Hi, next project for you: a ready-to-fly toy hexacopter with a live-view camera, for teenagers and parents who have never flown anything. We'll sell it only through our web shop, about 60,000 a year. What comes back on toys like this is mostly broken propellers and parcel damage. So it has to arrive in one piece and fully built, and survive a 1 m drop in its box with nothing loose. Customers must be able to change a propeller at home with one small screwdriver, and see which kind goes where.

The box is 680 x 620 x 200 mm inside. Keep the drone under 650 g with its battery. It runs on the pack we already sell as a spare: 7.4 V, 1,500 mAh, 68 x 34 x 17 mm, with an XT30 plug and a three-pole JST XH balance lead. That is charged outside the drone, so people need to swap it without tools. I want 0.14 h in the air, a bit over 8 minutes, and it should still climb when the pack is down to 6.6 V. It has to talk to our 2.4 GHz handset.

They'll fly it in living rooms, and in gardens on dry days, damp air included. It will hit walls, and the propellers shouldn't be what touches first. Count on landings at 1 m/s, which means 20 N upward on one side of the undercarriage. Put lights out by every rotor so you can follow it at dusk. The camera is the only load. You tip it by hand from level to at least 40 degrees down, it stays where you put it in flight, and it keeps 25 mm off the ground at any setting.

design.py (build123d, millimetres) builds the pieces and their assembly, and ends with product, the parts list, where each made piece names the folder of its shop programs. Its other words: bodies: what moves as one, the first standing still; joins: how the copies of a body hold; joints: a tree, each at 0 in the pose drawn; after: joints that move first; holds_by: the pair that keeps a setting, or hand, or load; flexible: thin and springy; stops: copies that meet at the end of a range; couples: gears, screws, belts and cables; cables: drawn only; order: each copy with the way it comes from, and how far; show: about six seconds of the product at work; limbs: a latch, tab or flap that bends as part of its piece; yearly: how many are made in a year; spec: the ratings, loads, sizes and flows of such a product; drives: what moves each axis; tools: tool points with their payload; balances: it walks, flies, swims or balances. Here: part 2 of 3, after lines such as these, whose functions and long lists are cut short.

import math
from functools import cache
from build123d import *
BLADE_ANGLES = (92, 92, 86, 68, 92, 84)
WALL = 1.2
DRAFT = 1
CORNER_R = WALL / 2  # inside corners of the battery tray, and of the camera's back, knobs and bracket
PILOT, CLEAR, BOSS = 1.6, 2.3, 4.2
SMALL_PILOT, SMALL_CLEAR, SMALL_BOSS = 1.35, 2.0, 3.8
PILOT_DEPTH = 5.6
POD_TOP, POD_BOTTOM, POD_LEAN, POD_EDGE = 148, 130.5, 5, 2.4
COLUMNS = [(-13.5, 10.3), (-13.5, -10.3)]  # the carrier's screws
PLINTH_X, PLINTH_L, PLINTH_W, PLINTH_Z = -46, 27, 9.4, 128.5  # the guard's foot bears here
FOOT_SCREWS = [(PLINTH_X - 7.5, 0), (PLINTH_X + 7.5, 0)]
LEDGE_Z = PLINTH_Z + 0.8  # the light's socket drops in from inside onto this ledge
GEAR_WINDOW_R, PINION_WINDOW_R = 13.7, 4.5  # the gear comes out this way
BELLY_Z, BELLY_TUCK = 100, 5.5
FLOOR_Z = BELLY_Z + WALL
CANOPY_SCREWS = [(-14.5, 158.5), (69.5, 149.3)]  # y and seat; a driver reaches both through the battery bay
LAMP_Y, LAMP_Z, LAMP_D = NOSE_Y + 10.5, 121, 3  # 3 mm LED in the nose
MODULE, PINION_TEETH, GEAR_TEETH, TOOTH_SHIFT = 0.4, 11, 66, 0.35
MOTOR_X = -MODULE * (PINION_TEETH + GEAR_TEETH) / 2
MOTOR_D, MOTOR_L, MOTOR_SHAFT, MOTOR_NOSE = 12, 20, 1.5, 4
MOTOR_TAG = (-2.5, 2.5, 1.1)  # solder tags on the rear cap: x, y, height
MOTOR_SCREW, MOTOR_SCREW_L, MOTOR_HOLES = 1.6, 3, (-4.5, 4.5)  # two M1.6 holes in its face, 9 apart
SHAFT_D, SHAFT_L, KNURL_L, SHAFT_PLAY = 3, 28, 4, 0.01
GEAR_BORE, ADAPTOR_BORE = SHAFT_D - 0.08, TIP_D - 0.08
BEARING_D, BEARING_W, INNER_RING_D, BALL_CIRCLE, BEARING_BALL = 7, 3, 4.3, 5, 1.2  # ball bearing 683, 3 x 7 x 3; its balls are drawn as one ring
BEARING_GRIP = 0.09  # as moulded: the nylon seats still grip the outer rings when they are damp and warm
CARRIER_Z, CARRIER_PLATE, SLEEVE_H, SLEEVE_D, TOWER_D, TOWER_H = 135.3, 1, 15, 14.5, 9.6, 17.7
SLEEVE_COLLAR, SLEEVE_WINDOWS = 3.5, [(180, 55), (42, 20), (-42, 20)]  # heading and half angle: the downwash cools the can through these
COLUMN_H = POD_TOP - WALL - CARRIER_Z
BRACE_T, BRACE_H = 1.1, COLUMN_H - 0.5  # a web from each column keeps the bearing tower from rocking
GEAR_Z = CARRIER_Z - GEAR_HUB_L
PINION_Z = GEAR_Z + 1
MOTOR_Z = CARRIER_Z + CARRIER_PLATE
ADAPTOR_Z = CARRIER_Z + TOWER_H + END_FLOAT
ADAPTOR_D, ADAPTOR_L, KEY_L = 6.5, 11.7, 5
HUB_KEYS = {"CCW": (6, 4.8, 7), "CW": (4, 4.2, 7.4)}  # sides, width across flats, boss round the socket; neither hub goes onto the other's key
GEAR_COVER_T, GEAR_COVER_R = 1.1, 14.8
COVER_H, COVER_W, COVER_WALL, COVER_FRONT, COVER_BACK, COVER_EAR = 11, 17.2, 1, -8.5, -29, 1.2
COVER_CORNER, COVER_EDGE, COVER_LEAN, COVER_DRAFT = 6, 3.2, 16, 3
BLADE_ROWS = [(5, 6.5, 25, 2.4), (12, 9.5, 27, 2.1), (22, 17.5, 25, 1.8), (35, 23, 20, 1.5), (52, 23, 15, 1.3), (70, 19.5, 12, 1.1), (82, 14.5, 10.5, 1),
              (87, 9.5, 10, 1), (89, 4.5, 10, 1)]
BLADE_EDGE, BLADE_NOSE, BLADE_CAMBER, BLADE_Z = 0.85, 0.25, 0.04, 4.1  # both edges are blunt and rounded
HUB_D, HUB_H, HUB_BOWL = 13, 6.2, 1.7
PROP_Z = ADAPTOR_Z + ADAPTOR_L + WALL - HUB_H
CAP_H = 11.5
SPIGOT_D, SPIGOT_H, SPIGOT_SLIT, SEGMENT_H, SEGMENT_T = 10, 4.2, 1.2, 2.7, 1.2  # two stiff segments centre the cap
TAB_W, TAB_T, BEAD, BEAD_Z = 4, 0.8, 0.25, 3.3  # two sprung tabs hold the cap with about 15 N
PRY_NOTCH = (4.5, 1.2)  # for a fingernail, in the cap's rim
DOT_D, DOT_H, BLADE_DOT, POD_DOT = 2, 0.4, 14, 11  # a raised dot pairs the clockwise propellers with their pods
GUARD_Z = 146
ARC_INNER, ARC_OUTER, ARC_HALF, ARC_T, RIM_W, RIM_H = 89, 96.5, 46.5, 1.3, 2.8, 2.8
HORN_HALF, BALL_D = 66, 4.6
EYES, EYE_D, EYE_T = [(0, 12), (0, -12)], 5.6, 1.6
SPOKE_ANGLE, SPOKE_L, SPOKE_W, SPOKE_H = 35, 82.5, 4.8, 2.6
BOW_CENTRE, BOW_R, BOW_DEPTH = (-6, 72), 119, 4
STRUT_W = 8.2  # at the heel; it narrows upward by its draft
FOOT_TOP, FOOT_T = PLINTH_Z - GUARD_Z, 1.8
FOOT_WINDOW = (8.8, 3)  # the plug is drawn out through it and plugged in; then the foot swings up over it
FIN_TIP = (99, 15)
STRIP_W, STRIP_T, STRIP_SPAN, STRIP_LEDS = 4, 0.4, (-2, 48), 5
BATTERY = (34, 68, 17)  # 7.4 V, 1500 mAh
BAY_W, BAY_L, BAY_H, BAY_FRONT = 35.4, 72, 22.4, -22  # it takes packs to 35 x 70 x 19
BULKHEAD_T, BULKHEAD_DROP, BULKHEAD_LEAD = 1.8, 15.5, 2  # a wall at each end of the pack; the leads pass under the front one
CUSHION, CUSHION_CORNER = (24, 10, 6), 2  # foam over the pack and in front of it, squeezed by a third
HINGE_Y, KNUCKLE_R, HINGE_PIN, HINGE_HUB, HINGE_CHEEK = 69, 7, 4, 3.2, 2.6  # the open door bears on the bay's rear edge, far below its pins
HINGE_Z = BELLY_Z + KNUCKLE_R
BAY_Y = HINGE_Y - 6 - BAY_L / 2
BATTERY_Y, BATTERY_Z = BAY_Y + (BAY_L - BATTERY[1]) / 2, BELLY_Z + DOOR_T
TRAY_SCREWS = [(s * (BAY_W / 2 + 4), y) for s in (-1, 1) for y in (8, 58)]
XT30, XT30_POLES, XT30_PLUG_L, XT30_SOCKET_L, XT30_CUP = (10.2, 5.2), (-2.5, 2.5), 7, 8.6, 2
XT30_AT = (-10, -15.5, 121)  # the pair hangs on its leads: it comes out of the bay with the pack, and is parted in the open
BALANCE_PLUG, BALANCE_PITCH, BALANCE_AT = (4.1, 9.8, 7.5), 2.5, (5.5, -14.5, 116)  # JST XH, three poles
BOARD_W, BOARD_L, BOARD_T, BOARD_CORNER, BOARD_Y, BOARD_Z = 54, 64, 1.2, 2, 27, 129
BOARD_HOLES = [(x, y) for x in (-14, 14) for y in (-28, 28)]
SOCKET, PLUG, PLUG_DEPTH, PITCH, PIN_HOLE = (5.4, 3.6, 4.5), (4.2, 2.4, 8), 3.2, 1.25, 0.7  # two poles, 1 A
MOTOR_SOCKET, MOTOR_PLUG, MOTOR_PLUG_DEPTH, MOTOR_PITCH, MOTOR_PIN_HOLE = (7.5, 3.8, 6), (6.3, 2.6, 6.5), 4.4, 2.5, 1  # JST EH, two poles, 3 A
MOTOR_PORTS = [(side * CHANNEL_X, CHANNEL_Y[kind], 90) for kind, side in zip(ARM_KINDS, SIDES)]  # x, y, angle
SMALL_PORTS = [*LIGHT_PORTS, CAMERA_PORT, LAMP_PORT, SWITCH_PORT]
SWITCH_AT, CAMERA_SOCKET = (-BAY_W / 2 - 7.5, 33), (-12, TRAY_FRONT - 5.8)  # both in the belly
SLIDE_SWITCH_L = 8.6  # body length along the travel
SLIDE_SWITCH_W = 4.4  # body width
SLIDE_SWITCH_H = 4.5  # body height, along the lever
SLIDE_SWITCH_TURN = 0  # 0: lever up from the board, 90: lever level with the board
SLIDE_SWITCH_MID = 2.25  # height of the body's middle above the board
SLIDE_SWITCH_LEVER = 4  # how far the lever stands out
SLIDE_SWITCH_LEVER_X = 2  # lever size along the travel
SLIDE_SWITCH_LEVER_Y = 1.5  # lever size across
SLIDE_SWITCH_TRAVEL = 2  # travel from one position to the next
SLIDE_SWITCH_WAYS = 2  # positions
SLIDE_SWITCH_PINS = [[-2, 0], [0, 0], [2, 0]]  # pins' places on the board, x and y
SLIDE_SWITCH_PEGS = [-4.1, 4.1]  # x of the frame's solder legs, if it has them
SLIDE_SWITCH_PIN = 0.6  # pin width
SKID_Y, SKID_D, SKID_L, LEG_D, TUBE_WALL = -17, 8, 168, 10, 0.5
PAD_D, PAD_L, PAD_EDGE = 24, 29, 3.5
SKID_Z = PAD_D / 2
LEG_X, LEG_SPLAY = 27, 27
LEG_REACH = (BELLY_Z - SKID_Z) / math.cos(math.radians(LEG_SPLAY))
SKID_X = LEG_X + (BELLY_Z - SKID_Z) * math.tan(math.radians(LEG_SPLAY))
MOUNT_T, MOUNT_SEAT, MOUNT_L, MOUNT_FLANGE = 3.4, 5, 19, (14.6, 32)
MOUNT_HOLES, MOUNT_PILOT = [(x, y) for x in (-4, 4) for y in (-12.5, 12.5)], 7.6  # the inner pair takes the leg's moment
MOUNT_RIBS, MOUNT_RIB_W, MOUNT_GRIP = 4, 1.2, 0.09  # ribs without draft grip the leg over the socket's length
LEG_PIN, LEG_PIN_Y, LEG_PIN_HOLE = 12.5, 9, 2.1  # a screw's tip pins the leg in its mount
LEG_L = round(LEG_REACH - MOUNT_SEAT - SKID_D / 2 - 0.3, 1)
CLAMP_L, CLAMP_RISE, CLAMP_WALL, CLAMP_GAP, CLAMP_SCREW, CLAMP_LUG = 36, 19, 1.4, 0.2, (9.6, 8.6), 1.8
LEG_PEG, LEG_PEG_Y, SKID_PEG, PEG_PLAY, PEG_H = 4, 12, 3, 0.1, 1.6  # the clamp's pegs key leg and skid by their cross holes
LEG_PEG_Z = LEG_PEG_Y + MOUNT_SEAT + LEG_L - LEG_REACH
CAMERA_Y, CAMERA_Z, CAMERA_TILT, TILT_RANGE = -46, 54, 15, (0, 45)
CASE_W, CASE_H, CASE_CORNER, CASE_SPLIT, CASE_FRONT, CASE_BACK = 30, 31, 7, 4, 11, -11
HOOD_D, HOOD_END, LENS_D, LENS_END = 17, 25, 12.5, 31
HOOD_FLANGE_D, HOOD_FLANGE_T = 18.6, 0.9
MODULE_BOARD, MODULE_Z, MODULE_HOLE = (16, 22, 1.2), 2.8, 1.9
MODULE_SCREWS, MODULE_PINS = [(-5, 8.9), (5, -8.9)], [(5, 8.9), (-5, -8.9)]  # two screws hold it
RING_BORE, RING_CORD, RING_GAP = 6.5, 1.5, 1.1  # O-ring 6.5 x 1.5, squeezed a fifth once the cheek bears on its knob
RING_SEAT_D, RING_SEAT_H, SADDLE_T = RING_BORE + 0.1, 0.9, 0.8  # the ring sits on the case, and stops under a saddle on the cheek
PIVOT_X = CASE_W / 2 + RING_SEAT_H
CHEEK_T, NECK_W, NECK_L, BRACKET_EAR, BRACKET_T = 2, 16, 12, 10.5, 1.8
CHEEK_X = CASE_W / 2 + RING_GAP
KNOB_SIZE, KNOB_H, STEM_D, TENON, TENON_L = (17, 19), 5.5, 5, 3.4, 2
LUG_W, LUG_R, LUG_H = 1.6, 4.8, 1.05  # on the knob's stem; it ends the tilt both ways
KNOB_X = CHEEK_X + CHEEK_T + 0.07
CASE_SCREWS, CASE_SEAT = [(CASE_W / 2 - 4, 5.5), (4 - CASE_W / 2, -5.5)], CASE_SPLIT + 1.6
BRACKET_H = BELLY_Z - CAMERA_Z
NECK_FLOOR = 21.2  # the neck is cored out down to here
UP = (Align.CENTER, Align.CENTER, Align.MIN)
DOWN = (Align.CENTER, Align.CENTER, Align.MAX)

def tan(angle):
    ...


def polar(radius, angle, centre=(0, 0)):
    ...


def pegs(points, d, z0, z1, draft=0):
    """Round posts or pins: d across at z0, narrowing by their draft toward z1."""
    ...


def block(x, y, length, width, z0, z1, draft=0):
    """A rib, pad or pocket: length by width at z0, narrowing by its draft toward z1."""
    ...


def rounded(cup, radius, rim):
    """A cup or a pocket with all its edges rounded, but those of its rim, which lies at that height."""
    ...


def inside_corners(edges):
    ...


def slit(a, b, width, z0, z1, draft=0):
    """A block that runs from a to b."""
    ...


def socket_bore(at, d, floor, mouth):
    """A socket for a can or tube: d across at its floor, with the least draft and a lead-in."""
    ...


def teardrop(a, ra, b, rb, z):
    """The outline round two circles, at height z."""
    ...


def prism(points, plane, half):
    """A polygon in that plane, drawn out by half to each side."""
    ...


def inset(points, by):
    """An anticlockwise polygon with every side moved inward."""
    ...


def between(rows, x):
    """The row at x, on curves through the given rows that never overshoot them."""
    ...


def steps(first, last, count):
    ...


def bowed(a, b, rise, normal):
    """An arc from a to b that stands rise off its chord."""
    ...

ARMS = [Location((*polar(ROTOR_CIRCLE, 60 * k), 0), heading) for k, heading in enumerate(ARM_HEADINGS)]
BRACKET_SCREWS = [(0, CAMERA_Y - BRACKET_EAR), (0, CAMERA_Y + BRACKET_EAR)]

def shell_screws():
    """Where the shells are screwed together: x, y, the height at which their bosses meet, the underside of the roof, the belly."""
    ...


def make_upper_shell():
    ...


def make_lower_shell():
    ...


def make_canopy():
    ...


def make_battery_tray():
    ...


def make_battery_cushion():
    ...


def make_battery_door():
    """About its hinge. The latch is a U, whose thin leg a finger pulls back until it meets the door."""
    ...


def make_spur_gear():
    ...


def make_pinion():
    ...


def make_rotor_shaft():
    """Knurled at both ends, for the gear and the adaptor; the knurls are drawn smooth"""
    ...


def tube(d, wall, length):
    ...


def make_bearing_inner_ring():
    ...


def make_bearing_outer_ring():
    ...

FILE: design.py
def keyed_adaptor(hand):
    sides, width, _ = HUB_KEYS[hand]
    shoulder, socket = ADAPTOR_L - KEY_L - 0.1, GEAR_Z + SHAFT_L - ADAPTOR_Z
    with BuildPart() as adaptor:
        add(pegs([(0, 0)], INNER_RING_D, 0, 0.5) + pegs([(0, 0)], ADAPTOR_D, shoulder, 0.5, DRAFT))
        with BuildSketch(Plane.XY.offset(shoulder)):
            RegularPolygon(width / 2, sides, major_radius=False)
        extrude(amount=ADAPTOR_L - shoulder, taper=0.6)
        chamfer(adaptor.faces().sort_by(Axis.Z)[-1].edges(), 0.3)
        add(pegs([(0, 0)], ADAPTOR_BORE, 0, socket), mode=Mode.SUBTRACT)
        Cone(ADAPTOR_BORE / 2 + 0.2, ADAPTOR_BORE / 2, 0.3, align=UP, mode=Mode.SUBTRACT)
        Hole(SMALL_PILOT / 2)
    return adaptor.part


def make_hub_adaptor_ccw():
    return keyed_adaptor("CCW")


def make_hub_adaptor_cw():
    return keyed_adaptor("CW")


def make_drive_carrier():
    """Motor cage and bearing tower in one moulding, which alone sets the mesh. Each outer ring is pressed in to its own shoulder."""
    motor, seat = (MOTOR_X, 0), BEARING_D - BEARING_GRIP
    with BuildPart() as carrier:
        with BuildSketch():
            add(Face(teardrop(motor, SLEEVE_D / 2 - 0.4, (0, 0), TOWER_D / 2 - 0.4, 0)))
            with Locations((COLUMNS[0][0], 0)):
                Rectangle(SMALL_BOSS - 0.4, 2 * COLUMNS[0][1])
        extrude(amount=CARRIER_PLATE, taper=3)
        add(pegs([motor], SLEEVE_D, 0, SLEEVE_H, 0.6) + pegs([(0, 0)], TOWER_D, 0, TOWER_H, 0.6) + pegs(COLUMNS, SMALL_BOSS + 0.4, 0, COLUMN_H, DRAFT))
        add([block(MOTOR_X / 2 + 1, 0, 7, 1.3, 0, SLEEVE_H - 1, 0.6), block(COLUMNS[0][0], 0, 1.1, 2 * COLUMNS[0][1] - 2, 0, COLUMN_H - 2, 0.6)])
        add(socket_bore(motor, MOTOR_D + 0.1, CARRIER_PLATE, SLEEVE_H) + pegs([motor], 5.7, 0, CARRIER_PLATE), mode=Mode.SUBTRACT)
        for heading, half in SLEEVE_WINDOWS:
            with BuildSketch(Plane.XY.offset(SLEEVE_COLLAR)):
                Polygon(motor, *(polar(SLEEVE_D / 2 + 1.5, heading + a, motor) for a in steps(-half, half, 3)), align=None)
            extrude(amount=SLEEVE_H, taper=-DRAFT, mode=Mode.SUBTRACT)
        add([slit((0, 0), column, BRACE_T, 0, BRACE_H, 0.6) for column in COLUMNS])
        add(pegs([(MOTOR_X, y) for y in MOTOR_HOLES], MOTOR_SCREW + 0.2, 0, CARRIER_PLATE), mode=Mode.SUBTRACT)
        add(pegs([(0, 0)], seat, 0, BEARING_W) + pegs([(0, 0)], seat, TOWER_H, TOWER_H - BEARING_W) + pegs([(0, 0)], 6, BEARING_W, TOWER_H - BEARING_W, 0.6), mode=Mode.SUBTRACT)
        add(pegs(COLUMNS, SMALL_PILOT, 0, 5, 0.6) + pegs(COLUMNS, SMALL_PILOT, COLUMN_H, COLUMN_H - 5, 0.6), mode=Mode.SUBTRACT)
        add(pegs([(0, 0)], seat + 0.4, 0, 0.4, 30) + pegs([(0, 0)], seat + 0.4, TOWER_H, TOWER_H - 0.4, 30), mode=Mode.SUBTRACT)  # lead-ins
    return carrier.part


def make_motor_can():
    """Its face is z = 0; the shaft points down."""
    with BuildPart() as can:
        Cylinder(MOTOR_D / 2, MOTOR_L, align=UP)
        fillet(can.edges().group_by(Axis.Z)[0], 0.4)
        Cylinder(MOTOR_NOSE / 2, 0.6, align=DOWN)
        with Locations((0, 0, MOTOR_L)):
            Cylinder(MOTOR_D / 2 - 0.5, 0.4, align=DOWN, mode=Mode.SUBTRACT)
        with Locations(*[(MOTOR_TAG[0], s * MOTOR_TAG[1], MOTOR_L - 0.4) for s in (1, -1)]):
            Box(0.4, 1.4, MOTOR_TAG[2] + 0.4, align=UP)
        add(pegs([(0, 0)], MOTOR_SHAFT + 0.06, -1, 4) + pegs([(0, 0)], MOTOR_D - 2, 3.2, MOTOR_L - 3), mode=Mode.SUBTRACT)
        add(pegs([(0, y) for y in MOTOR_HOLES], MOTOR_SCREW, 0, MOTOR_SCREW_L - 0.2), mode=Mode.SUBTRACT)
    return can.part


def make_motor_armature():
    with BuildPart() as armature:
        add(pegs([(0, 0)], MOTOR_SHAFT, PINION_Z - MOTOR_Z, 4))
        chamfer(armature.edges().group_by(Axis.Z)[0], 0.15)
        add(pegs([(0, 0)], MOTOR_D - 2.4, 3.3, MOTOR_L - 3.1))
    return armature.part


def make_gear_cover():
    """Its top face is z = 0."""
    with BuildPart() as cover:
        with BuildSketch():
            add(Face(teardrop((0, 0), GEAR_COVER_R, (MOTOR_X, 0), PINION_WINDOW_R + 3, 0)))
            with Locations((COLUMNS[0][0], 0)):
                SlotCenterToCenter(2 * COLUMNS[0][1], 4.6, rotation=90)
        extrude(amount=-GEAR_COVER_T)
        add(pegs([(0, 0)], 2 * GEAR_WINDOW_R - 0.3, 0, 0.9, 10))  # pilot rim
        add(pegs([(0, 0)], 2 * GEAR_WINDOW_R - 2.5, 0, 0.9, -10), mode=Mode.SUBTRACT)
        with PolarLocations(8.4, 6, 30):
            Hole(2.8)
        Hole(3.7)
        with Locations(*COLUMNS):
            Hole(SMALL_CLEAR / 2)
    return cover.part


def cover_body(wall):
    """The motor cover's helmet, or its inside, which is open toward the shaft."""
    front = COVER_FRONT + 3 * wall
    with BuildPart() as body:
        for z in (0, COVER_H - wall):
            with BuildSketch(Plane.XY.offset(z)) as plan:
                with Locations((front, 0)):
                    Rectangle(front - COVER_BACK - wall - z * tan(COVER_LEAN), COVER_W - 2 * wall - 2 * z * tan(COVER_DRAFT), align=(Align.MAX, Align.CENTER))
                fillet(plan.vertices().group_by(Axis.X)[0], COVER_CORNER - wall)
        loft(ruled=True)
        fillet(body.edges().group_by(Axis.Z)[-1].sort_by(Axis.X)[:-1], COVER_EDGE - wall)
    return body.part


def cover_vents():
    return [block(x, s * (COVER_W / 2 - 1.4), 1.5, 5.4, 4.2, COVER_H + 1, -2) for x in (MOTOR_X - 4.2, MOTOR_X - 0.6, MOTOR_X + 3) for s in (1, -1)]


def make_motor_cover():
    outside, inside = cover_body(0), cover_body(COVER_WALL)
    with BuildPart() as cover:
        add(outside)
        add(prism([(COVER_FRONT, 0), (COVER_FRONT + 1, 0), (COVER_FRONT + 1, COVER_H + 1), (COVER_FRONT - 2, COVER_H + 1)], Plane.XZ, COVER_W), mode=Mode.SUBTRACT)
        with BuildSketch():
            with Locations((COLUMNS[0][0], 0)):
                SlotCenterToCenter(2 * COLUMNS[0][1], 4.4, rotation=90)
        extrude(amount=COVER_EAR)
        add([inside, *cover_vents()], mode=Mode.SUBTRACT)
        with Locations(*COLUMNS):
            Hole(SMALL_CLEAR / 2)
    return cover.part


# ---------------------------------------------------------------- propeller
BLADE_STATIONS = (5, 9, 14, 20, 27, 35, 44, 54, 64, 73, 80, 84.5, 87.5, 89)


def blade_line(r, lift=0.0, past=0.0):
    """Trailing edge, middle and leading edge of the blade along +x that turns anticlockwise; lift 1 is its back, -1 its face."""
    _, chord, angle, thick = between(BLADE_ROWS, r)
    y, z = polar(chord / 2 + past, angle)
    edge, middle = lift * BLADE_EDGE / 2, lift * thick / 2 + BLADE_CAMBER * chord * (1 + 2 * past / chord) ** 2
    sag = BLADE_CAMBER * chord * ((1 + 2 * past / chord) ** 2 - 1)
    return [(r, -y, BLADE_Z - z + edge - sag), (r, 0, BLADE_Z + middle - sag), (r, y, BLADE_Z + z + edge - sag)]


def blade_section(r):
    back, face = blade_line(r, 1, -BLADE_NOSE), blade_line(r, -1, -BLADE_NOSE)
    return Wire([Edge.make_spline(back, parameters=[0, 1, 2]), bowed(back[2], face[2], BLADE_NOSE, (-1, 0, 0)),
                 Edge.make_spline(face[::-1], parameters=[0, 1, 2]), bowed(face[0], back[0], BLADE_NOSE, (-1, 0, 0))])


def hub_hollow(hand):
    """The hexagon or square socket, which takes the torque off the screw, and the ring that cores the hub out from below."""
    sides, width, boss = HUB_KEYS[hand]
    with BuildPart() as hollow:
        add(pegs([(0, 0)], HUB_D - 3.4, 0, HUB_H - WALL, DRAFT))
        add(pegs([(0, 0)], boss, 0, HUB_H - WALL, -DRAFT), mode=Mode.SUBTRACT)
        with BuildSketch():
            RegularPolygon(width / 2 + 0.04, sides, major_radius=False)
        extrude(amount=KEY_L, taper=0.6)
    return hollow.part


def cap_bead(r):
    """The bead on a spigot of that radius, or its groove in the cap."""
    with BuildPart() as bead:
        with BuildSketch(Plane.XZ):
            Polygon((r - 0.5, BEAD_Z - 0.5), (r, BEAD_Z - 0.5), (r + BEAD, BEAD_Z - 0.2), (r + BEAD, BEAD_Z + 0.1), (r, BEAD_Z + 0.7), (r - 0.5, BEAD_Z + 0.7), align=None)
        revolve(axis=Axis.Z)
    return bead.part


def cap_spigot():
    """Slit into two stiff segments over the blades and two thin tabs that carry the bead."""
    bead = cap_bead(SPIGOT_D / 2)
    with BuildPart() as tabs:
        add(pegs([(0, 0)], SPIGOT_D, 0, SPIGOT_H) + [bead])
        chamfer(tabs.faces().sort_by(Axis.Z)[-1].edges(), 0.1)
        add(pegs([(0, 0)], SPIGOT_D - 2 * TAB_T - 0.1, 0, SPIGOT_H, -0.6), mode=Mode.SUBTRACT)
        add(block(0, 0, TAB_W, HUB_D, 0, SPIGOT_H, DRAFT), mode=Mode.INTERSECT)
    with BuildPart() as spigot:
        add(pegs([(0, 0)], SPIGOT_D - 0.05, 0, SEGMENT_H, 0.6))
        chamfer(spigot.faces().sort_by(Axis.Z)[-1].edges(), 0.3)
        add(pegs([(0, 0)], SPIGOT_D - 2 * SEGMENT_T, 0, SPIGOT_H, -DRAFT) + [block(0, 0, TAB_W + 2 * SPIGOT_SLIT, HUB_D, 0, SPIGOT_H, -DRAFT)], mode=Mode.SUBTRACT)
        add(tabs.part)
    return spigot.part


def keyed_propeller(hand):
    """Its blades are always the anticlockwise ones; the hand picks the socket."""
    blade, spigot, hollow = Solid.make_loft([blade_section(r) for r in BLADE_STATIONS]), cap_spigot(), hub_hollow(hand)
    with BuildPart() as propeller:
        add(pegs([(0, 0)], HUB_D, HUB_BOWL, HUB_H, DRAFT) + pegs([(0, 0)], HUB_D, HUB_BOWL, 0, 22))
        with PolarLocations(0, 2):
            add(blade)
        add(spigot.moved(Pos(0, 0, HUB_H)))
        add(hollow, mode=Mode.SUBTRACT)
        Hole(SMALL_CLEAR / 2)
    return propeller.part


def make_propeller_ccw():
    return keyed_propeller("CCW")


def make_propeller_cw():
    with BuildPart() as propeller:
        add(keyed_propeller("CW"))
        mirror(about=Plane.XZ, mode=Mode.REPLACE)
        add(pegs([(BLADE_DOT, 0), (-BLADE_DOT, 0)], DOT_D, blade_line(BLADE_DOT)[1][2], blade_line(BLADE_DOT, 1)[1][2] + 2 * DOT_H, 5))
    return propeller.part


def pry_notches():
    return block(0, 0, PRY_NOTCH[0], HUB_D + 2, 0, PRY_NOTCH[1], 10)


def make_propeller_cap():
    rim, bore, groove = HUB_D / 2, SPIGOT_D / 2, cap_bead(SPIGOT_D / 2)
    with BuildPart() as cap:
        with BuildSketch(Plane.XZ):
            with BuildLine():
                Polyline((bore, SPIGOT_H + 0.1), (bore, 0.8), (bore + BEAD + 0.1, 0), (rim, 0))
                ThreePointArc((rim, 0), (5.4, 5.8), (2.1, CAP_H - 0.9))
                RadiusArc((2.1, CAP_H - 0.9), (0, CAP_H), -2.9)
                Polyline((0, CAP_H), (0, CAP_H - 1.3), (1, CAP_H - 1.6))
                ThreePointArc((1, CAP_H - 1.6), (3.5, 7), (bore, SPIGOT_H + 0.1))
            make_face()
        revolve(axis=Axis.Z)
        add([groove, pry_notches()], mode=Mode.SUBTRACT)
    return cap.part


# ---------------------------------------------------------------- guard
def bow(radius, angle):
    """A point of the strut's bow, the angle counted outward from its lowest point."""
    return polar(radius, angle - 90, BOW_CENTRE)


def bow_at(radius, z):
    return BOW_CENTRE[0] + math.sqrt(radius**2 - (BOW_CENTRE[1] - z) ** 2), z


BALLS = [polar(ARC_INNER + 1, s * HORN_HALF) for s in (1, -1)]
FOOT_BACK, FOOT_FRONT = PLINTH_X - PLINTH_L / 2, PLINTH_X + PLINTH_L / 2
STRUT_UNDER = [(FOOT_BACK, FOOT_TOP), (FOOT_BACK + 1, -23), (-55.5, -28), (-50.5, -31), (-44, -32.5), (-33, -33.5), (-26, -36.5), (-22.5, -44.5), bow(BOW_R, -6)]


def strut_taper(width):
    return block(20, 0, 200, width, BOW_CENTRE[1] - BOW_R - 1, 20, DRAFT)


@cache
def strut_channel():
    """Open downward from the foot to the fin; it takes the screws' heads, the plug and the LED strip."""
    ceiling = BOW_R - BOW_DEPTH + WALL
    end, deep = bow_at(ceiling, FIN_TIP[1] - 1), BOW_CENTRE[1] - BOW_R - 0.5
    with BuildPart() as channel:
        with BuildSketch(Plane.XZ):
            with BuildLine():
                Polyline(end, (end[0] + 0.5, 0), (end[0] + 1.5, deep), (FOOT_BACK + 1.6, deep), (FOOT_BACK + 2.8, FOOT_TOP - FOOT_T), (FOOT_FRONT - 1.5, FOOT_TOP - FOOT_T),
                         (FOOT_FRONT - 0.5, -28), (-20.5, -34.9), bow(ceiling, -3.8))
                RadiusArc(bow(ceiling, -3.8), end, -ceiling)
            make_face()
        extrude(amount=STRUT_W, both=True)
        add(strut_taper(STRUT_W - 2 * WALL), mode=Mode.INTERSECT)
    return channel.part


def make_guard():
    top = BOW_R - BOW_DEPTH
    horn_r, bars = ARC_INNER + RIM_W / 2, steps(14, SPOKE_L - 6, 6)
    with BuildPart() as strut:
        with BuildSketch(Plane.XZ):
            with BuildLine():
                Polyline(*STRUT_UNDER)
                RadiusArc(STRUT_UNDER[-1], bow_at(BOW_R, 0), -BOW_R)
                Polyline(bow_at(BOW_R, 0), (ARC_OUTER, 0), (FIN_TIP[0], FIN_TIP[1] - 1), FIN_TIP, (FIN_TIP[0] - 0.6, FIN_TIP[1] + 1), bow_at(top, FIN_TIP[1] + 1))
                RadiusArc(bow_at(top, FIN_TIP[1] + 1), bow(top, -3.4), top)
                Polyline(bow(top, -3.4), (-19.6, -34), (FOOT_FRONT + 0.7, -27.2), (FOOT_FRONT - 0.3, FOOT_TOP), STRUT_UNDER[0])
            make_face()
        extrude(amount=STRUT_W, both=True)
        add(strut_taper(STRUT_W), mode=Mode.INTERSECT)
    with BuildPart() as spoke:  # along x from its eye: two rails and a truss on a web
        with BuildSketch():
            Rectangle(SPOKE_L, SPOKE_W, align=(Align.MIN, Align.CENTER))
        extrude(amount=SPOKE_H)
        with BuildSketch(Plane.XY.offset(SPOKE_H)):
            for a, b in zip(bars, bars[1:]):
                Polygon((a + 1, 1 - SPOKE_W / 2), (b - 3, 1 - SPOKE_W / 2), (b - 0.3, SPOKE_W / 2 - 1), (a + 3.7, SPOKE_W / 2 - 1), align=None)
        extrude(amount=-0.8, mode=Mode.SUBTRACT)
        add(pegs([(x + 0.3, 0) for x in bars[2::2]], 2.4, SPOKE_H - 0.8, SPOKE_H + 0.3))  # ejector pads
        Cylinder(EYE_D / 2, SPOKE_H, align=UP)
        add(pegs([(0, 0)], 4, EYE_T, SPOKE_H) + pegs([(0, 0)], CLEAR, 0, SPOKE_H), mode=Mode.SUBTRACT)
    with BuildPart() as guard:
        with BuildSketch():  # the flange
            with BuildLine():
                Line(polar(ARC_OUTER, -ARC_HALF), polar(horn_r, -ARC_HALF - 4))
                ThreePointArc(polar(horn_r, -ARC_HALF - 4), (horn_r, 0), polar(horn_r, ARC_HALF + 4))
                Line(polar(horn_r, ARC_HALF + 4), polar(ARC_OUTER, ARC_HALF))
                ThreePointArc(polar(ARC_OUTER, ARC_HALF), (ARC_OUTER, 0), polar(ARC_OUTER, -ARC_HALF))
            make_face()
        extrude(amount=ARC_T, dir=(0, 0, 1))
        with BuildSketch():  # the rim, which runs out into two horns
            with BuildLine():
                for r, middle in ((ARC_INNER + 0.1, ARC_INNER), (ARC_INNER + 1.9, ARC_INNER + RIM_W + 0.8)):
                    ThreePointArc(polar(r, -HORN_HALF), (middle, 0), polar(r, HORN_HALF))
                for s in (1, -1):
                    Line(polar(ARC_INNER + 0.1, s * HORN_HALF), polar(ARC_INNER + 1.9, s * HORN_HALF))
            make_face()
        extrude(amount=RIM_H, dir=(0, 0, 1))
        with Locations(*[Location((*ball, RIM_H / 2), s * HORN_HALF) for ball, s in zip(BALLS, (1, -1))]):
            Sphere(BALL_D / 2, rotation=(90, 0, 0))
        add([spoke.part.moved(Location((*EYES[0], 0), SPOKE_ANGLE)), spoke.part.mirror(Plane.XZ).moved(Location((*EYES[1], 0), -SPOKE_ANGLE)), strut.part])
        add(pegs([polar(ARC_OUTER - 2, s * a) for a in (7, 19, 31, 43) for s in (1, -1)], 2.4, ARC_T, ARC_T + 0.4))  # ejector pads
        add([strut_channel(), *pegs(FOOT_SCREWS, CLEAR, FOOT_TOP, FOOT_TOP - FOOT_T), block(PLINTH_X, 0, *FOOT_WINDOW, FOOT_TOP, FOOT_TOP - FOOT_T)], mode=Mode.SUBTRACT)
    return guard.part


def make_led_strip():
    """Flexible strip, as it lies on the channel's ceiling."""
    back = BOW_R - BOW_DEPTH + WALL
    with BuildPart() as strip:
        with BuildSketch(Plane.XZ):
            with BuildLine():
                for r in (back, back + STRIP_T):
                    RadiusArc(bow(r, STRIP_SPAN[0]), bow(r, STRIP_SPAN[1]), -r)
                for a in STRIP_SPAN:
                    Line(bow(back, a), bow(back + STRIP_T, a))
            make_face()
            for a in steps(STRIP_SPAN[0] + 4, STRIP_SPAN[1] - 3, STRIP_LEDS):
                with Locations(Location(bow(back + 0.9, a), a)):
                    Rectangle(3.5, 1.4)
        extrude(amount=STRIP_W / 2, both=True)
    return strip.part


# ---------------------------------------------------------------- landing gear
def make_leg_tube():
    with BuildPart() as leg:
        add(tube(LEG_D, TUBE_WALL, LEG_L))
        with Locations(Plane.ZX.shift_origin((0, 0, LEG_L + MOUNT_SEAT - LEG_PIN))):
            Cylinder(LEG_PIN_HOLE / 2, LEG_D, align=UP, mode=Mode.SUBTRACT)
        with Locations(Plane.YZ.shift_origin((0, 0, LEG_PEG_Z))):
            Hole(LEG_PEG / 2)
    return leg.part


def make_skid_tube():
    with BuildPart() as skid:
        add(tube(SKID_D, TUBE_WALL, SKID_L))
        with Locations(Plane.YZ.shift_origin((0, 0, SKID_L / 2))):
            Hole(SKID_PEG / 2)
    return skid.part


MOUNT_FACE = Plane.XY.rotated((0, LEG_SPLAY, 0))  # the belly, seen from a leg that stands along z


def leg_pin_core(length):
    return Solid.make_cylinder(PILOT / 2, length, Plane((0, LEG_D / 2 - 1, -LEG_PIN), z_dir=(0, 1, 0)))


def make_leg_mount():
    """The leg leaves along -z."""
    socket, (cos, sin) = LEG_D + 2.8, polar(1, LEG_SPLAY)
    with BuildPart() as flange:
        with BuildSketch(Plane.XY.offset(5)):
            with Locations((-0.2, 0)):
                RectangleRounded(*MOUNT_FLANGE, 3)
        extrude(amount=-14, taper=0.6)
        add(Solid.make_box(40, 40, MOUNT_T, MOUNT_FACE.shift_origin(MOUNT_FACE.from_local_coords((-20, -20))).offset(-MOUNT_T)), mode=Mode.INTERSECT)
    with BuildPart() as bore:
        add(socket_bore((0, 0), LEG_D + 0.1, -MOUNT_SEAT, -MOUNT_L))
        with Locations((0, 0, -MOUNT_SEAT)), PolarLocations(LEG_D / 2, MOUNT_RIBS, 180 / MOUNT_RIBS):
            Box(1, MOUNT_RIB_W, MOUNT_L, align=DOWN, mode=Mode.SUBTRACT)
        add(pegs([(0, 0)], LEG_D - MOUNT_GRIP, -MOUNT_SEAT, -MOUNT_L) + pegs([(0, 0)], LEG_D + 1.1, -MOUNT_L, 1.2 - MOUNT_L, 30))
    with BuildPart() as mount:
        add([*pegs([(0, 0)], socket + 0.5, 5, -MOUNT_L, 0.6), block(0, LEG_PIN_Y - 1.5, BOSS, 3.4, 5, -LEG_PIN - BOSS / 2, 0.6)])
        split(bisect_by=MOUNT_FACE, keep=Keep.BOTTOM)
        add(flange.part)
        add([bore.part] + pegs([(0, 0)], LEG_D - 2, -MOUNT_SEAT, 6, -DRAFT) + [leg_pin_core(6)], mode=Mode.SUBTRACT)
        with BuildSketch():  # long holes, which an upright screw passes
            with Locations(*[(x * cos - MOUNT_T / 2 * sin, y) for x, y in MOUNT_HOLES]):
                SlotOverall(CLEAR + MOUNT_T * sin - 0.2, CLEAR)
        extrude(amount=8, both=True, mode=Mode.SUBTRACT)
    return mount.part


def make_skid_clamp():
    """Half of the tee: the skid lies along x and the leg along y. Two alike, face to face, are drawn shut by two screws."""
    def sleeve(r, first, last, collars):
        with BuildPart() as part:
            with BuildSketch():
                Polygon((first, 0), (last, 0), (last - 0.2, r), (first + 0.2, r), align=None)
                for at, width in collars:
                    Polygon((at - width / 2, 0), (at + width / 2, 0), (at + width / 2 - 0.3, r + 0.9), (at - width / 2 + 0.3, r + 0.9), align=None)
            revolve(axis=Axis.X)
        return part.part

    x, y = CLAMP_SCREW
    with BuildPart() as clamp:
        add(sleeve(SKID_D / 2 + CLAMP_WALL, -CLAMP_L / 2, CLAMP_L / 2, [(-12.5, 3.4), (0, 13), (12.5, 3.4)]))
        add(sleeve(LEG_D / 2 + CLAMP_WALL, 0, CLAMP_RISE, [(CLAMP_RISE - 3, 3.4)]).rotate(Axis.Z, 90))
        with BuildSketch():
            with Locations((0, y / 2 + 1.4)):
                RectangleRounded(2 * x + 5.6, y + 2.8, 2.6)
        extrude(amount=CLAMP_LUG)
        add(pegs([(x, y)], BOSS + 0.2, 0, 5.6, DRAFT))
        split(bisect_by=Plane.XY.offset(CLAMP_GAP))
        Cylinder(SKID_D / 2, CLAMP_L + 2, rotation=(0, 90, 0), mode=Mode.SUBTRACT)
        Cylinder(LEG_D / 2, CLAMP_RISE + 1, rotation=(-90, 0, 0), align=UP, mode=Mode.SUBTRACT)
        for at, d, bed in ((LEG_PEG_Y, LEG_PEG, LEG_D / 2), (0, SKID_PEG, SKID_D / 2)):
            add(pegs([(0, at)], d - PEG_PLAY, LEG_D / 2 + 0.4, bed - PEG_H + 0.4) + pegs([(0, at)], d - PEG_PLAY, bed - PEG_H + 0.4, bed - PEG_H, 40))
        add(pegs([(x, y)], PILOT, 0, 4.7) + pegs([(-x, y)], CLEAR, 0, CLAMP_LUG), mode=Mode.SUBTRACT)
    return clamp.part


def make_skid_pad():
    with BuildPart() as pad:
        Cylinder(PAD_D / 2, PAD_L, align=UP)
        fillet(pad.edges().filter_by(GeomType.CIRCLE), PAD_EDGE)
        Hole(SKID_D / 2 - 0.5)
    return pad.part


def make_skid_plug():
    """Soft, and oversize in the tube; its head stands on z = 0 and keeps the pad on."""
    bore = SKID_D - 2 * TUBE_WALL
    with BuildPart() as plug:
        with BuildSketch(Plane.XZ):
            with BuildLine():
                Polyline((0, 2.4), (0, 1), (bore / 2 - 1.3, 0.6), (bore / 2 - 1.1, -5), (bore / 2 - 0.3, -5), (bore / 2 + 0.25, -4.2), (bore / 2 + 0.3, 0), (5, 0), (5, 0.7))
                RadiusArc((5, 0.7), (0, 2.4), -8.2)
            make_face()
        revolve(axis=Axis.Z)
    return plug.part


# ---------------------------------------------------------------- camera
def case_outline(z, less, wall):
    w, h, c = CASE_W / 2 - less, CASE_H / 2 - less, CASE_CORNER - less / 3
    return Wire.make_polygon([(x, y, z) for x, y in inset([(w, c - h), (w, h - c), (w - c, h), (c - w, h), (-w, h - c), (-w, c - h), (c - w, -h), (w - c, -h)], wall)])


def case_body(end, wall):
    """From the split toward that end: a faceted cup."""
    way = math.copysign(1, end - CASE_SPLIT)
    knee = end - way * (4.5 + wall / 3)
    return Solid.make_loft([case_outline(CASE_SPLIT, 0, wall), case_outline(knee, abs(knee - CASE_SPLIT) * tan(0.6), wall),
                            case_outline(end - way * wall, 3.4 - wall * 0.45, wall)], ruled=True)


def make_camera_front():
    with BuildPart() as room:
        add(case_body(CASE_FRONT, WALL))
        add(pegs(CASE_SCREWS, 5.6, CASE_SPLIT, CASE_FRONT, -DRAFT), mode=Mode.SUBTRACT)
    with BuildPart() as front:
        add(case_body(CASE_FRONT, 0))
        add(room.part, mode=Mode.SUBTRACT)
        add(pegs(CASE_SCREWS, 3.6, CASE_SEAT, CASE_FRONT, -DRAFT) + pegs(CASE_SCREWS, SMALL_CLEAR, CASE_SPLIT, CASE_SEAT), mode=Mode.SUBTRACT)
        Hole(HOOD_D / 2 + 0.08)
    return front.part

def pivot_pins():
    """What the two side cores leave in the camera's back: a square socket and a pilot hole."""
    with BuildPart() as pin:
        with BuildSketch(Plane.YZ.offset(PIVOT_X - TENON_L - 0.2)):
            Rectangle(TENON + 0.1, TENON + 0.1)
        extrude(amount=TENON_L + 1)
        with BuildSketch(Plane.YZ.offset(CASE_W / 2 - 7)):
            Circle(SMALL_PILOT / 2)
        extrude(amount=7)
    return [pin.part, pin.part.rotate(Axis.Z, 180)]


def ring_seats():
    return [Solid.make_cylinder(RING_SEAT_D / 2, RING_SEAT_H + WALL / 2, Plane((s * PIVOT_X, 0, 0), z_dir=(-s, 0, 0))) for s in (1, -1)]


def make_camera_back():
    seat = MODULE_Z - MODULE_BOARD[2]
    with BuildPart() as room:
        add(rounded(case_body(CASE_BACK, WALL), CORNER_R, CASE_SPLIT))
        add(pegs(CASE_SCREWS, SMALL_BOSS, CASE_SPLIT, CASE_BACK, -0.6) + [block(s * (CASE_W / 2 - 3.2), 0, 6.4, 3.4, 2, CASE_BACK, -0.6) for s in (1, -1)]
            + [block(s * (CASE_W / 2 - 1.3), s * 0.7, 2.6, 7.4, 3.2, CASE_BACK, -0.6) for s in (1, -1)], mode=Mode.SUBTRACT)
        add([block(x, y + math.copysign(3.5, y), 1, 7, seat, CASE_BACK, -0.6) for x, y in MODULE_SCREWS + MODULE_PINS]  # the module's seat
            + pegs(MODULE_SCREWS, SMALL_BOSS, seat, CASE_BACK, -0.6) + pegs(MODULE_PINS, MODULE_HOLE - 0.1, MODULE_Z, CASE_BACK, -0.6)
            + pegs(MODULE_PINS, MODULE_HOLE - 0.1, MODULE_Z, MODULE_Z + 0.6, 30), mode=Mode.SUBTRACT)
    with BuildPart() as back:
        add([case_body(CASE_BACK, 0), *ring_seats()])
        add([room.part, *pivot_pins()], mode=Mode.SUBTRACT)
        for screws_at, top in ((CASE_SCREWS, CASE_SPLIT), (MODULE_SCREWS, seat)):
            add(pegs(screws_at, SMALL_PILOT + 0.05, top, top - PILOT_DEPTH, 0.6), mode=Mode.SUBTRACT)
        add([block(0, 0, PLUG[0] + 0.6, PLUG[1] + 0.6, CASE_BACK, CASE_BACK + WALL)] + [block(0, y, 10, 1.3, CASE_BACK, CASE_BACK + WALL) for y in (-5.8, -3.4, 3.4, 5.8)], mode=Mode.SUBTRACT)
    return back.part


def make_lens_hood():
    """It passes the camera's front at z = 0; its flange is shut in between the front and the lens holder."""
    r, flange, length, back = HOOD_D / 2, HOOD_FLANGE_D / 2, HOOD_END - CASE_FRONT, -WALL - HOOD_FLANGE_T
    with BuildPart() as hood:
        with BuildSketch(Plane.XZ):
            with BuildLine():
                Polyline((r - 0.4, length - 3), (r, -WALL), (flange, -WALL), (flange, back), (LENS_D / 2 + 0.1, back), (LENS_D / 2 - 0.1, length), (LENS_D / 2 + 0.7, length))
                RadiusArc((LENS_D / 2 + 0.7, length), (r - 0.4, length - 3), 5)
            make_face()
        revolve(axis=Axis.Z)
    return hood.part


def make_camera_module():
    """Sensor board with its transmitter, lens holder and lens."""
    with BuildPart() as module:
        add([block(0, 0, *MODULE_BOARD[:2], MODULE_Z - MODULE_BOARD[2], MODULE_Z), block(0, 0, 8, 14, MODULE_Z - 4, MODULE_Z), block(0, 0, 13.6, 13.6, MODULE_Z, CASE_FRONT - WALL - HOOD_FLANGE_T)])
        add(pegs([(0, 0)], LENS_D - 0.4, MODULE_Z, HOOD_END + 0.2) + pegs([(0, 0)], LENS_D - 0.4, HOOD_END + 0.2, LENS_END - 2.5, 2) + pegs([(0, 0)], LENS_D - 2.6, HOOD_END, LENS_END, 4))
        add(pegs([(0, 0)], 7.4, LENS_END, LENS_END - 1.2, 40) + pegs(MODULE_SCREWS + MODULE_PINS, MODULE_HOLE, 0, MODULE_Z), mode=Mode.SUBTRACT)
        with Locations((0, 0, LENS_END - 3.6)):
            Sphere(3.3)
    return module.part


def make_camera_knob():
    """Its stem points to -z and ends in a square tenon."""
    stem = KNOB_X - PIVOT_X
    with BuildPart() as knob:
        with BuildSketch():
            Rectangle(*KNOB_SIZE)
        extrude(amount=0.7)
        extrude(knob.faces().sort_by(Axis.Z)[-1], amount=KNOB_H - 0.7, taper=31)
        add(rounded(block(0, 0, KNOB_SIZE[0] - 2.2, KNOB_SIZE[1] - 2.2, 0, KNOB_H - WALL, 30), CORNER_R, 0), mode=Mode.SUBTRACT)
        add(pegs([(0, 0)], 5.8, 0, KNOB_H - 0.5, -DRAFT))
        fillet(knob.edges(Select.NEW), CORNER_R)
        add(pegs([(0, 0)], STEM_D, 0, -stem) + [block(0, 0, TENON, TENON, -stem, -stem - TENON_L)])
        chamfer(knob.faces().sort_by(Axis.Z)[0].edges(), 0.3)
        add([block(0, LUG_R / 2, LUG_W, LUG_R, 0, z, draft) for z, draft in ((-LUG_H, 0.6), (KNOB_H - 1, -DRAFT))])
        add(pegs([(0, 0)], 3.6, 1.2, KNOB_H, -DRAFT), mode=Mode.SUBTRACT)
        Hole(SMALL_CLEAR / 2 - 0.1)
    return knob.part


YOKE_OUTSIDE = [(CHEEK_X + CHEEK_T + 0.1, -7), (CHEEK_X + CHEEK_T - 0.15, 13.5), (NECK_W / 2 + 3.5, 21.5), (NECK_W / 2 + 0.4, 22), (NECK_W / 2, BRACKET_H)]


def neck_pocket():
    with BuildPart() as pocket:
        with BuildSketch(Plane.XY.offset(BRACKET_H)):
            Rectangle(NECK_W - 2 * WALL, NECK_L - 2 * WALL)
        extrude(amount=NECK_FLOOR - BRACKET_H, taper=DRAFT)
    return rounded(pocket.part, CORNER_R, BRACKET_H)


def yoke_blank(half):
    """The bracket's outline, seen from the front, drawn out by half to each side."""
    with BuildPart() as blank:
        add(prism(YOKE_OUTSIDE + [(-x, z) for x, z in reversed(YOKE_OUTSIDE)], Plane.XZ, half))
        fillet(inside_corners(blank.edges()), CORNER_R)
    return blank.part


def pivot_core(length):
    """What a side core leaves in the right cheek: the pivot hole, and the sector in which the knob's lug swings."""
    ends = [(polar(LUG_W / 2, angle + turn), angle) for angle, turn in zip((90 + TILT_RANGE[0], 90 + TILT_RANGE[1]), (-90, 90))]
    tips = [polar(LUG_R + 0.2, angle, foot) for foot, angle in ends]
    with BuildPart() as core:
        with BuildSketch(Plane.YZ.offset(KNOB_X - LUG_H - 0.15)):
            with BuildLine():
                Polyline(tips[1], ends[1][0], ends[0][0], tips[0])
                RadiusArc(*tips, -math.hypot(*tips[0]))
            make_face()
        extrude(amount=length - CHEEK_T / 2 - 0.15, dir=(1, 0, 0))
        with BuildSketch(Plane.YZ.offset(CHEEK_X - 0.2)):
            Circle(STEM_D / 2 + 0.1)
        extrude(amount=length)
    return core.part


def make_camera_bracket():
    """About the camera's pivot."""
    inside = [(CHEEK_X + 0.7, -7), (CHEEK_X + 0.04, -5), (CHEEK_X - 0.2, 12.6), (NECK_W / 2 + 2.5, 19.6)]  # from a lead-in for the ring
    with BuildPart() as saddle:
        add(prism([(CHEEK_X - SADDLE_T, 2.5), (CHEEK_X + 1, 2.5), (CHEEK_X + 1, 13.7), (CHEEK_X - SADDLE_T - 0.12, 13.7)], Plane.XZ, NECK_L))
        Cylinder(RING_SEAT_D / 2 + RING_CORD + 0.1, 2 * KNOB_X, rotation=(0, 90, 0), mode=Mode.SUBTRACT)
        mirror(about=Plane.YZ)
    with BuildPart() as bracket:
        add(yoke_blank(20))
        add(prism(inside + [(-x, z) for x, z in reversed(inside)], Plane.XZ, 20), mode=Mode.SUBTRACT)
        add(saddle.part)
        fillet(inside_corners(bracket.edges().filter_by(Axis.Y).filter_by_position(Axis.Z, inside[2][1], NECK_FLOOR)), CHEEK_T / 2)  # the yoke's knees
        with BuildSketch(Plane.YZ) as side:
            reach = BRACKET_EAR + 3.2
            half = [(3, -7), (NECK_L / 2 - 0.9, -3), (NECK_L / 2, BRACKET_H - BRACKET_T), (reach, BRACKET_H - BRACKET_T), (reach, BRACKET_H)]
            Polygon(*half, *[(-y, z) for y, z in reversed(half)], align=None)
            fillet(side.vertices().group_by(Axis.Y)[-2].sort_by(Axis.X)[1:3], BRACKET_T / 2)  # the ears' roots
        extrude(amount=30, both=True, mode=Mode.INTERSECT)
        add([neck_pocket(), *pegs([(0, -BRACKET_EAR), (0, BRACKET_EAR)], CLEAR, BRACKET_H, BRACKET_H - BRACKET_T)], mode=Mode.SUBTRACT)
        add([pivot_core(4), pivot_core(4).mirror(Plane.YZ)], mode=Mode.SUBTRACT)
    return bracket.part


def make_friction_ring():
    with BuildPart() as ring:
        Torus((RING_BORE + RING_CORD) / 2, RING_CORD / 2)
    return ring.part


# ---------------------------------------------------------------- electrics and screws
def poles(port, pitch):
    """Where a socket's two pins stand on the board; the first is the supply's."""
    return [polar(s * pitch / 2, port[2], port) for s in (-1, 1)]


def make_control_board():
    with BuildPart() as board:
        with BuildSketch():
            RectangleRounded(BOARD_W, BOARD_L, BOARD_CORNER)
            with Locations(*BOARD_HOLES):
                Circle(1.1, mode=Mode.SUBTRACT)
            for ports, pitch, hole in ((MOTOR_PORTS, MOTOR_PITCH, MOTOR_PIN_HOLE), (SMALL_PORTS, PITCH, PIN_HOLE)):
                with Locations(*[pole for port in ports for pole in poles(port, pitch)]):
                    Circle(hole / 2, mode=Mode.SUBTRACT)
        extrude(amount=BOARD_T)
    return board.part


def make_battery():
    with BuildPart() as pack:
        Box(*BATTERY, align=UP)
        fillet(pack.edges(), 2)
    return pack.part


def keyed(length, width, z0, z1):
    """A plug's section, with two corners cut off so that it enters one way only."""
    with BuildPart() as body:
        with BuildSketch(Plane.XY.offset(z0)) as section:
            Rectangle(length, width)
            chamfer(section.vertices().group_by(Axis.Y)[0], 0.6)
        extrude(amount=z1 - z0)
    return body.part


def wire_socket(size, plug, depth, pitch, pin, pin_length):
    """Its mouth is z = 0 and looks down."""
    mouth = keyed(plug[0] - 0.04, plug[1] - 0.04, 0, depth)
    with BuildPart() as socket:
        Box(*size, align=UP)
        add(mouth, mode=Mode.SUBTRACT)
        with Locations((-pitch / 2, 0, size[2]), (pitch / 2, 0, size[2])):
            Box(pin, pin, pin_length, align=UP)
    return socket.part


def make_small_socket():
    return wire_socket(SOCKET, PLUG, PLUG_DEPTH, PITCH, 0.4, 1.5)


def make_small_plug():
    return keyed(*PLUG[:2], PLUG_DEPTH - PLUG[2], PLUG_DEPTH)


def make_motor_socket():
    return wire_socket(MOTOR_SOCKET, MOTOR_PLUG, MOTOR_PLUG_DEPTH, MOTOR_PITCH, 0.64, 3.2)


def make_motor_plug():
    return keyed(*MOTOR_PLUG[:2], MOTOR_PLUG_DEPTH - MOTOR_PLUG[2], MOTOR_PLUG_DEPTH)


XT30_CUPS = [(x, 0) for x in XT30_POLES]


def make_battery_socket():
    """XT30: its mouth is z = 0 and looks down."""
    body, mouth = keyed(*XT30, 0, XT30_SOCKET_L), keyed(XT30[0] - 1.4, XT30[1] - 1.4, 0, 5)
    with BuildPart() as socket:
        add([body, *pegs(XT30_CUPS, 2.4, XT30_SOCKET_L, XT30_SOCKET_L + XT30_CUP)])
        add(mouth, mode=Mode.SUBTRACT)
    return socket.part


def make_battery_plug():
    body, nose = keyed(*XT30, -XT30_PLUG_L, 0), keyed(XT30[0] - 1.36, XT30[1] - 1.36, 0, 4.9)
    with BuildPart() as plug:
        add([body, nose, *pegs(XT30_CUPS, 2.4, -XT30_PLUG_L, -XT30_PLUG_L - XT30_CUP)])
    return plug.part


def make_balance_plug():
    """Its leads enter at z = 0."""
    with BuildPart() as plug:
        Box(*BALANCE_PLUG, align=UP)
        with Locations(*[(BALANCE_PLUG[0] / 2, s * BALANCE_PITCH, BALANCE_PLUG[2]) for s in (1, -1)]):
            Box(1.4, 1, 5, align=DOWN)  # key ribs
        with Locations(*[(0, k * BALANCE_PITCH, BALANCE_PLUG[2]) for k in (-1, 0, 1)]):
            Box(1, 1, 4, align=DOWN, mode=Mode.SUBTRACT)
    return plug.part


def make_slide_switch_body():
    run = SLIDE_SWITCH_TRAVEL * (SLIDE_SWITCH_WAYS - 1)
    with BuildPart() as body:
        with Locations(Location((0, 0, SLIDE_SWITCH_MID), (SLIDE_SWITCH_TURN, 0, 0))):
            Box(SLIDE_SWITCH_L - 0.4, SLIDE_SWITCH_W - 0.4, SLIDE_SWITCH_H)  # base
            with Locations((0, 0, 0.4)):
                Box(SLIDE_SWITCH_L, SLIDE_SWITCH_W, SLIDE_SWITCH_H - 0.8)  # steel frame folded round it
            with Locations((0, 0, SLIDE_SWITCH_H / 2)):
                Box(SLIDE_SWITCH_LEVER_X + run + 0.2, SLIDE_SWITCH_LEVER_Y + 0.2, 2, mode=Mode.SUBTRACT)
        with Locations(*[(x, y, -1.2) for x, y in SLIDE_SWITCH_PINS]):
            Box(SLIDE_SWITCH_PIN, 0.4, 4)
        for x in SLIDE_SWITCH_PEGS:
            with Locations((x, 0, -1)):
                Box(0.3, 1.1, 4)
    return body.part


def make_slide_switch_lever():
    with BuildPart() as lever:
        with Locations(Location((-SLIDE_SWITCH_TRAVEL * (SLIDE_SWITCH_WAYS - 1) / 2, 0, SLIDE_SWITCH_MID), (SLIDE_SWITCH_TURN, 0, 0))):
            with Locations((0, 0, SLIDE_SWITCH_H / 2 - 0.95)):
                Box(SLIDE_SWITCH_LEVER_X, SLIDE_SWITCH_LEVER_Y, SLIDE_SWITCH_LEVER + 0.95, align=(Align.CENTER, Align.CENTER, Align.MIN))
    return lever.part


def make_nose_lamp():
    with BuildPart() as lamp:
        Cylinder(LAMP_D / 2, 5.2, align=UP)
        fillet(lamp.edges().group_by(Axis.Z)[-1], 1.4)
        Cylinder(1.9, 1, align=UP)
        with Locations((-1.25, 0), (1.25, 0)):
            Box(0.5, 0.5, 4, align=DOWN)
    return lamp.part


def tapping_screw(d, length):
    head = round(1.9 * d, 1)
    with BuildPart() as screw:
        with BuildSketch(Plane.XZ):
            Polygon((0, -length), (0.1 * d, -length), (d / 2, 0.8 * d - length), (d / 2, 0), (head / 2, 0), (head / 2, 0.48 * d), (0.65 * d, 0.83 * d), (0, 0.83 * d), align=None)
        revolve(axis=Axis.Z)
        with BuildSketch(Plane.XY.offset(0.83 * d)):  # cross recess
            Rectangle(1.05 * d, 0.25 * d)
            Rectangle(0.25 * d, 1.05 * d)
        extrude(amount=-0.45 * d, mode=Mode.SUBTRACT)
    return screw.part


def make_screw():
    return tapping_screw(2, 6)


def make_mount_screw():
    return tapping_screw(2, 10)


def make_motor_screw():
    with BuildPart() as screw:
        with BuildSketch(Plane.XZ):
            Polygon((0, -MOTOR_SCREW_L), (0.6, -MOTOR_SCREW_L), (MOTOR_SCREW / 2, 0.2 - MOTOR_SCREW_L), (MOTOR_SCREW / 2, 0), (1.6, 0), (1.6, 0.58), (1, 1.3), (0, 1.3), align=None)
        revolve(axis=Axis.Z)
        with BuildSketch(Plane.XY.offset(1.3)):  # cross recess
            Rectangle(1.6, 0.4)
            Rectangle(0.4, 1.6)
        extrude(amount=-0.7, mode=Mode.SUBTRACT)
    return screw.part


def make_small_screw():
    return tapping_screw(1.7, 6)


def make_long_screw():
    return tapping_screw(1.7, 10)


# ---------------------------------------------------------------- places
def on_board(port, size):
    return Location((port[0], port[1] + BOARD_Y, BOARD_Z + BOARD_T + size[2]), port[2]) * FLIP


FLIP = Rot(180, 0, 0)
PROPELLERS = [arm * Rot(0, 0, angle) for arm, angle in zip(ARMS, BLADE_ANGLES)]
CAMERA = Pos(0, CAMERA_Y, CAMERA_Z) * Rot(90 + CAMERA_TILT, 0, 0)
PIVOTS = [CAMERA * Rot(0, s * 90, 0) for s in (1, -1)]  # z outward
LEGS = [Pos(s * LEG_X, SKID_Y, BELLY_Z) * Rot(0, 0, 90 - s * 90) * Rot(0, -LEG_SPLAY, 0) for s in (1, -1)]
TEES = [leg * Pos(0, 0, -LEG_REACH) * Rot(0, 0, turn) * Rot(90, 0, 0) for leg in LEGS for turn in (90, -90)]
SKID_ENDS = [Pos(s * SKID_X, SKID_Y + end * SKID_L / 2, SKID_Z) * Rot(-end * 90, 0, 0) for s in (1, -1) for end in (-1, 1)]  # z outward
SOCKETS = [arm * Pos(PLINTH_X, 0, LEDGE_Z) for arm in ARMS] + [Pos(*CAMERA_SOCKET, FLOOR_Z)] + [on_board(port, SOCKET) for port in SMALL_PORTS]
MOTOR_SOCKETS = [on_board(port, MOTOR_SOCKET) for port in MOTOR_PORTS]
CUSHIONS = [Pos(0, BAY_Y, FLOOR_Z + BAY_H) * FLIP,
            Pos(0, BAY_Y - BAY_L / 2 - 0.1, FLOOR_Z + BAY_H - BULKHEAD_DROP + BULKHEAD_LEAD + CUSHION[1] / 2) * Rot(-90, 0, 0)]
BALANCE = Pos(*BALANCE_AT) * Rot(0, 0, -90) * Rot(90, 0, 0)
LAMP = Pos(0, LAMP_Y, LAMP_Z) * Rot(90, 0, 0)
SWITCH_PLACE = Location((*SWITCH_AT, FLOOR_Z + SLIDE_SWITCH_H), 90) * FLIP

SCREWS = {  # 2 x 6, by what they hold
    "Shell screw": [Pos(x, y, z - 1.6) * FLIP for x, y, z, *_ in shell_screws()],
    "Canopy screw": [Pos(0, y, z - 1.6) * FLIP for y, z in CANOPY_SCREWS],
    "Tray screw": [Pos(x, y, BELLY_Z) * FLIP for x, y in TRAY_SCREWS],
    "Board screw": [Pos(x, y + BOARD_Y, BOARD_Z + BOARD_T) for x, y in BOARD_HOLES],
    "Foot screw": [arm * Pos(*at, PLINTH_Z - FOOT_T) * FLIP for arm in ARMS for at in FOOT_SCREWS],
    "Spoke screw": [arm * Pos(*at, GUARD_Z + EYE_T) for arm in ARMS for at in EYES],
    "Leg screw": [leg * Pos(0, LEG_PIN_Y + 0.06, -LEG_PIN) * Rot(-90, 0, 0) for leg in LEGS],
    "Clamp screw": [tee * Pos(-CLAMP_SCREW[0], CLAMP_SCREW[1], CLAMP_LUG) for tee in TEES],
    "Bracket screw": [Pos(x, y, BELLY_Z - BRACKET_T) * FLIP for x, y in BRACKET_SCREWS],
}
SMALL_SCREWS = {  # 1.7 x 6
    "Cover screw": [arm * Pos(*at, POD_TOP + COVER_EAR) for arm in ARMS for at in COLUMNS],
    "Propeller screw": [place * Pos(0, 0, PROP_Z + HUB_H) for place in PROPELLERS],
    "Module screw": [CAMERA * Pos(*at, MODULE_Z) for at in MODULE_SCREWS],
    "Case screw": [CAMERA * Pos(*at, CASE_SEAT) for at in CASE_SCREWS],
}
LONG_SCREWS = {  # 1.7 x 10
    "Carrier screw": [arm * Pos(*at, POD_BOTTOM - GEAR_COVER_T) * FLIP for arm in ARMS for at in COLUMNS],
    "Knob screw": [pivot * Pos(0, 0, KNOB_X + 1.2) for pivot in PIVOTS],
}

if __name__ == "__main__":
    carrier, can, armature, pinion, gear = make_drive_carrier(), make_motor_can(), make_motor_armature(), make_pinion(), make_spur_gear()
    shaft, inner_ring, outer_ring = make_rotor_shaft(), make_bearing_inner_ring(), make_bearing_outer_ring()
    adaptor_ccw, adaptor_cw = make_hub_adaptor_ccw(), make_hub_adaptor_cw()
    ccw, cw, cap = make_propeller_ccw(), make_propeller_cw(), make_propeller_cap()
    motor_cover, gear_cover, guard, strip = make_motor_cover(), make_gear_cover(), make_guard(), make_led_strip()
    mount, leg, skid, clamp, pad, plug = make_leg_mount(), make_leg_tube(), make_skid_tube(), make_skid_clamp(), make_skid_pad(), make_skid_plug()
    knob, ring, socket, small_plug = make_camera_knob(), make_friction_ring(), make_small_socket(), make_small_plug()
    screw, small_screw, long_screw, mount_screw, motor_screw = make_screw(), make_small_screw(), make_long_screw(), make_mount_screw(), make_motor_screw()
    motor_socket, motor_plug, cushion = make_motor_socket(), make_motor_plug(), make_battery_cushion()
    bearings = [arm * Pos(0, 0, CARRIER_Z + z) for arm in ARMS for z in (0, TOWER_H - BEARING_W)]
    assembly = Compound(children=[
        Location() * make_lower_shell(),  # Lower shell-1
        Location() * make_upper_shell(),  # Upper shell-1
        Location() * make_canopy(),  # Canopy-1
        Pos(0, 0, FLOOR_Z) * make_battery_tray(),  # Battery tray-1
        Pos(0, HINGE_Y, HINGE_Z) * make_battery_door(),  # Battery door-1
        Pos(0, BATTERY_Y, BATTERY_Z) * make_battery(),  # Battery-1
        *[place * cushion for place in CUSHIONS],  # Battery cushion
        Pos(*XT30_AT) * make_battery_socket(),  # Battery socket-1
        Pos(*XT30_AT) * make_battery_plug(),  # Battery plug-1
        BALANCE * make_balance_plug(),  # Balance plug-1
        Pos(0, BOARD_Y, BOARD_Z) * make_control_board(),  # Control board-1
        SWITCH_PLACE * make_slide_switch_body(),  # Slide switch body-1
        SWITCH_PLACE * make_slide_switch_lever(),  # Slide switch lever-1
        LAMP * make_nose_lamp(),  # Nose lamp-1
        *[place * socket for place in SOCKETS],  # Small socket
        *[place * small_plug for place in SOCKETS],  # Small plug
        *[place * motor_socket for place in MOTOR_SOCKETS],  # Motor socket
        *[place * motor_plug for place in MOTOR_SOCKETS],  # Motor plug
        *[arm * Pos(0, 0, CARRIER_Z) * carrier for arm in ARMS],  # Drive carrier
        *[arm * Pos(MOTOR_X, 0, MOTOR_Z) * can for arm in ARMS],  # Motor can
        *[arm * Pos(MOTOR_X, 0, MOTOR_Z) * armature for arm in ARMS],  # Motor armature
        *[arm * Pos(MOTOR_X, 0, PINION_Z) * pinion for arm in ARMS],  # Pinion
        *[arm * Location((0, 0, GEAR_Z), 180 / GEAR_TEETH) * gear for arm in ARMS],  # Spur gear
        *[arm * Pos(0, 0, GEAR_Z) * shaft for arm in ARMS],  # Rotor shaft
        *[place * outer_ring for place in bearings],  # Bearing outer ring
        *[place * inner_ring for place in bearings],  # Bearing inner ring
        *[place * Pos(0, 0, ADAPTOR_Z) * adaptor_ccw for place in PROPELLERS[0::2]],  # Hub adaptor CCW
        *[place * Pos(0, 0, ADAPTOR_Z) * adaptor_cw for place in PROPELLERS[1::2]],  # Hub adaptor CW
        *[place * Pos(0, 0, PROP_Z) * ccw for place in PROPELLERS[0::2]],  # Propeller CCW
        *[place * Pos(0, 0, PROP_Z) * cw for place in PROPELLERS[1::2]],  # Propeller CW
        *[place * Pos(0, 0, PROP_Z + HUB_H) * cap for place in PROPELLERS],  # Propeller cap
        *[arm * Pos(0, 0, POD_TOP) * motor_cover for arm in ARMS],  # Motor cover
        *[arm * Pos(0, 0, POD_BOTTOM) * gear_cover for arm in ARMS],  # Gear cover
        *[arm * Pos(0, 0, GUARD_Z) * guard for arm in ARMS],  # Guard
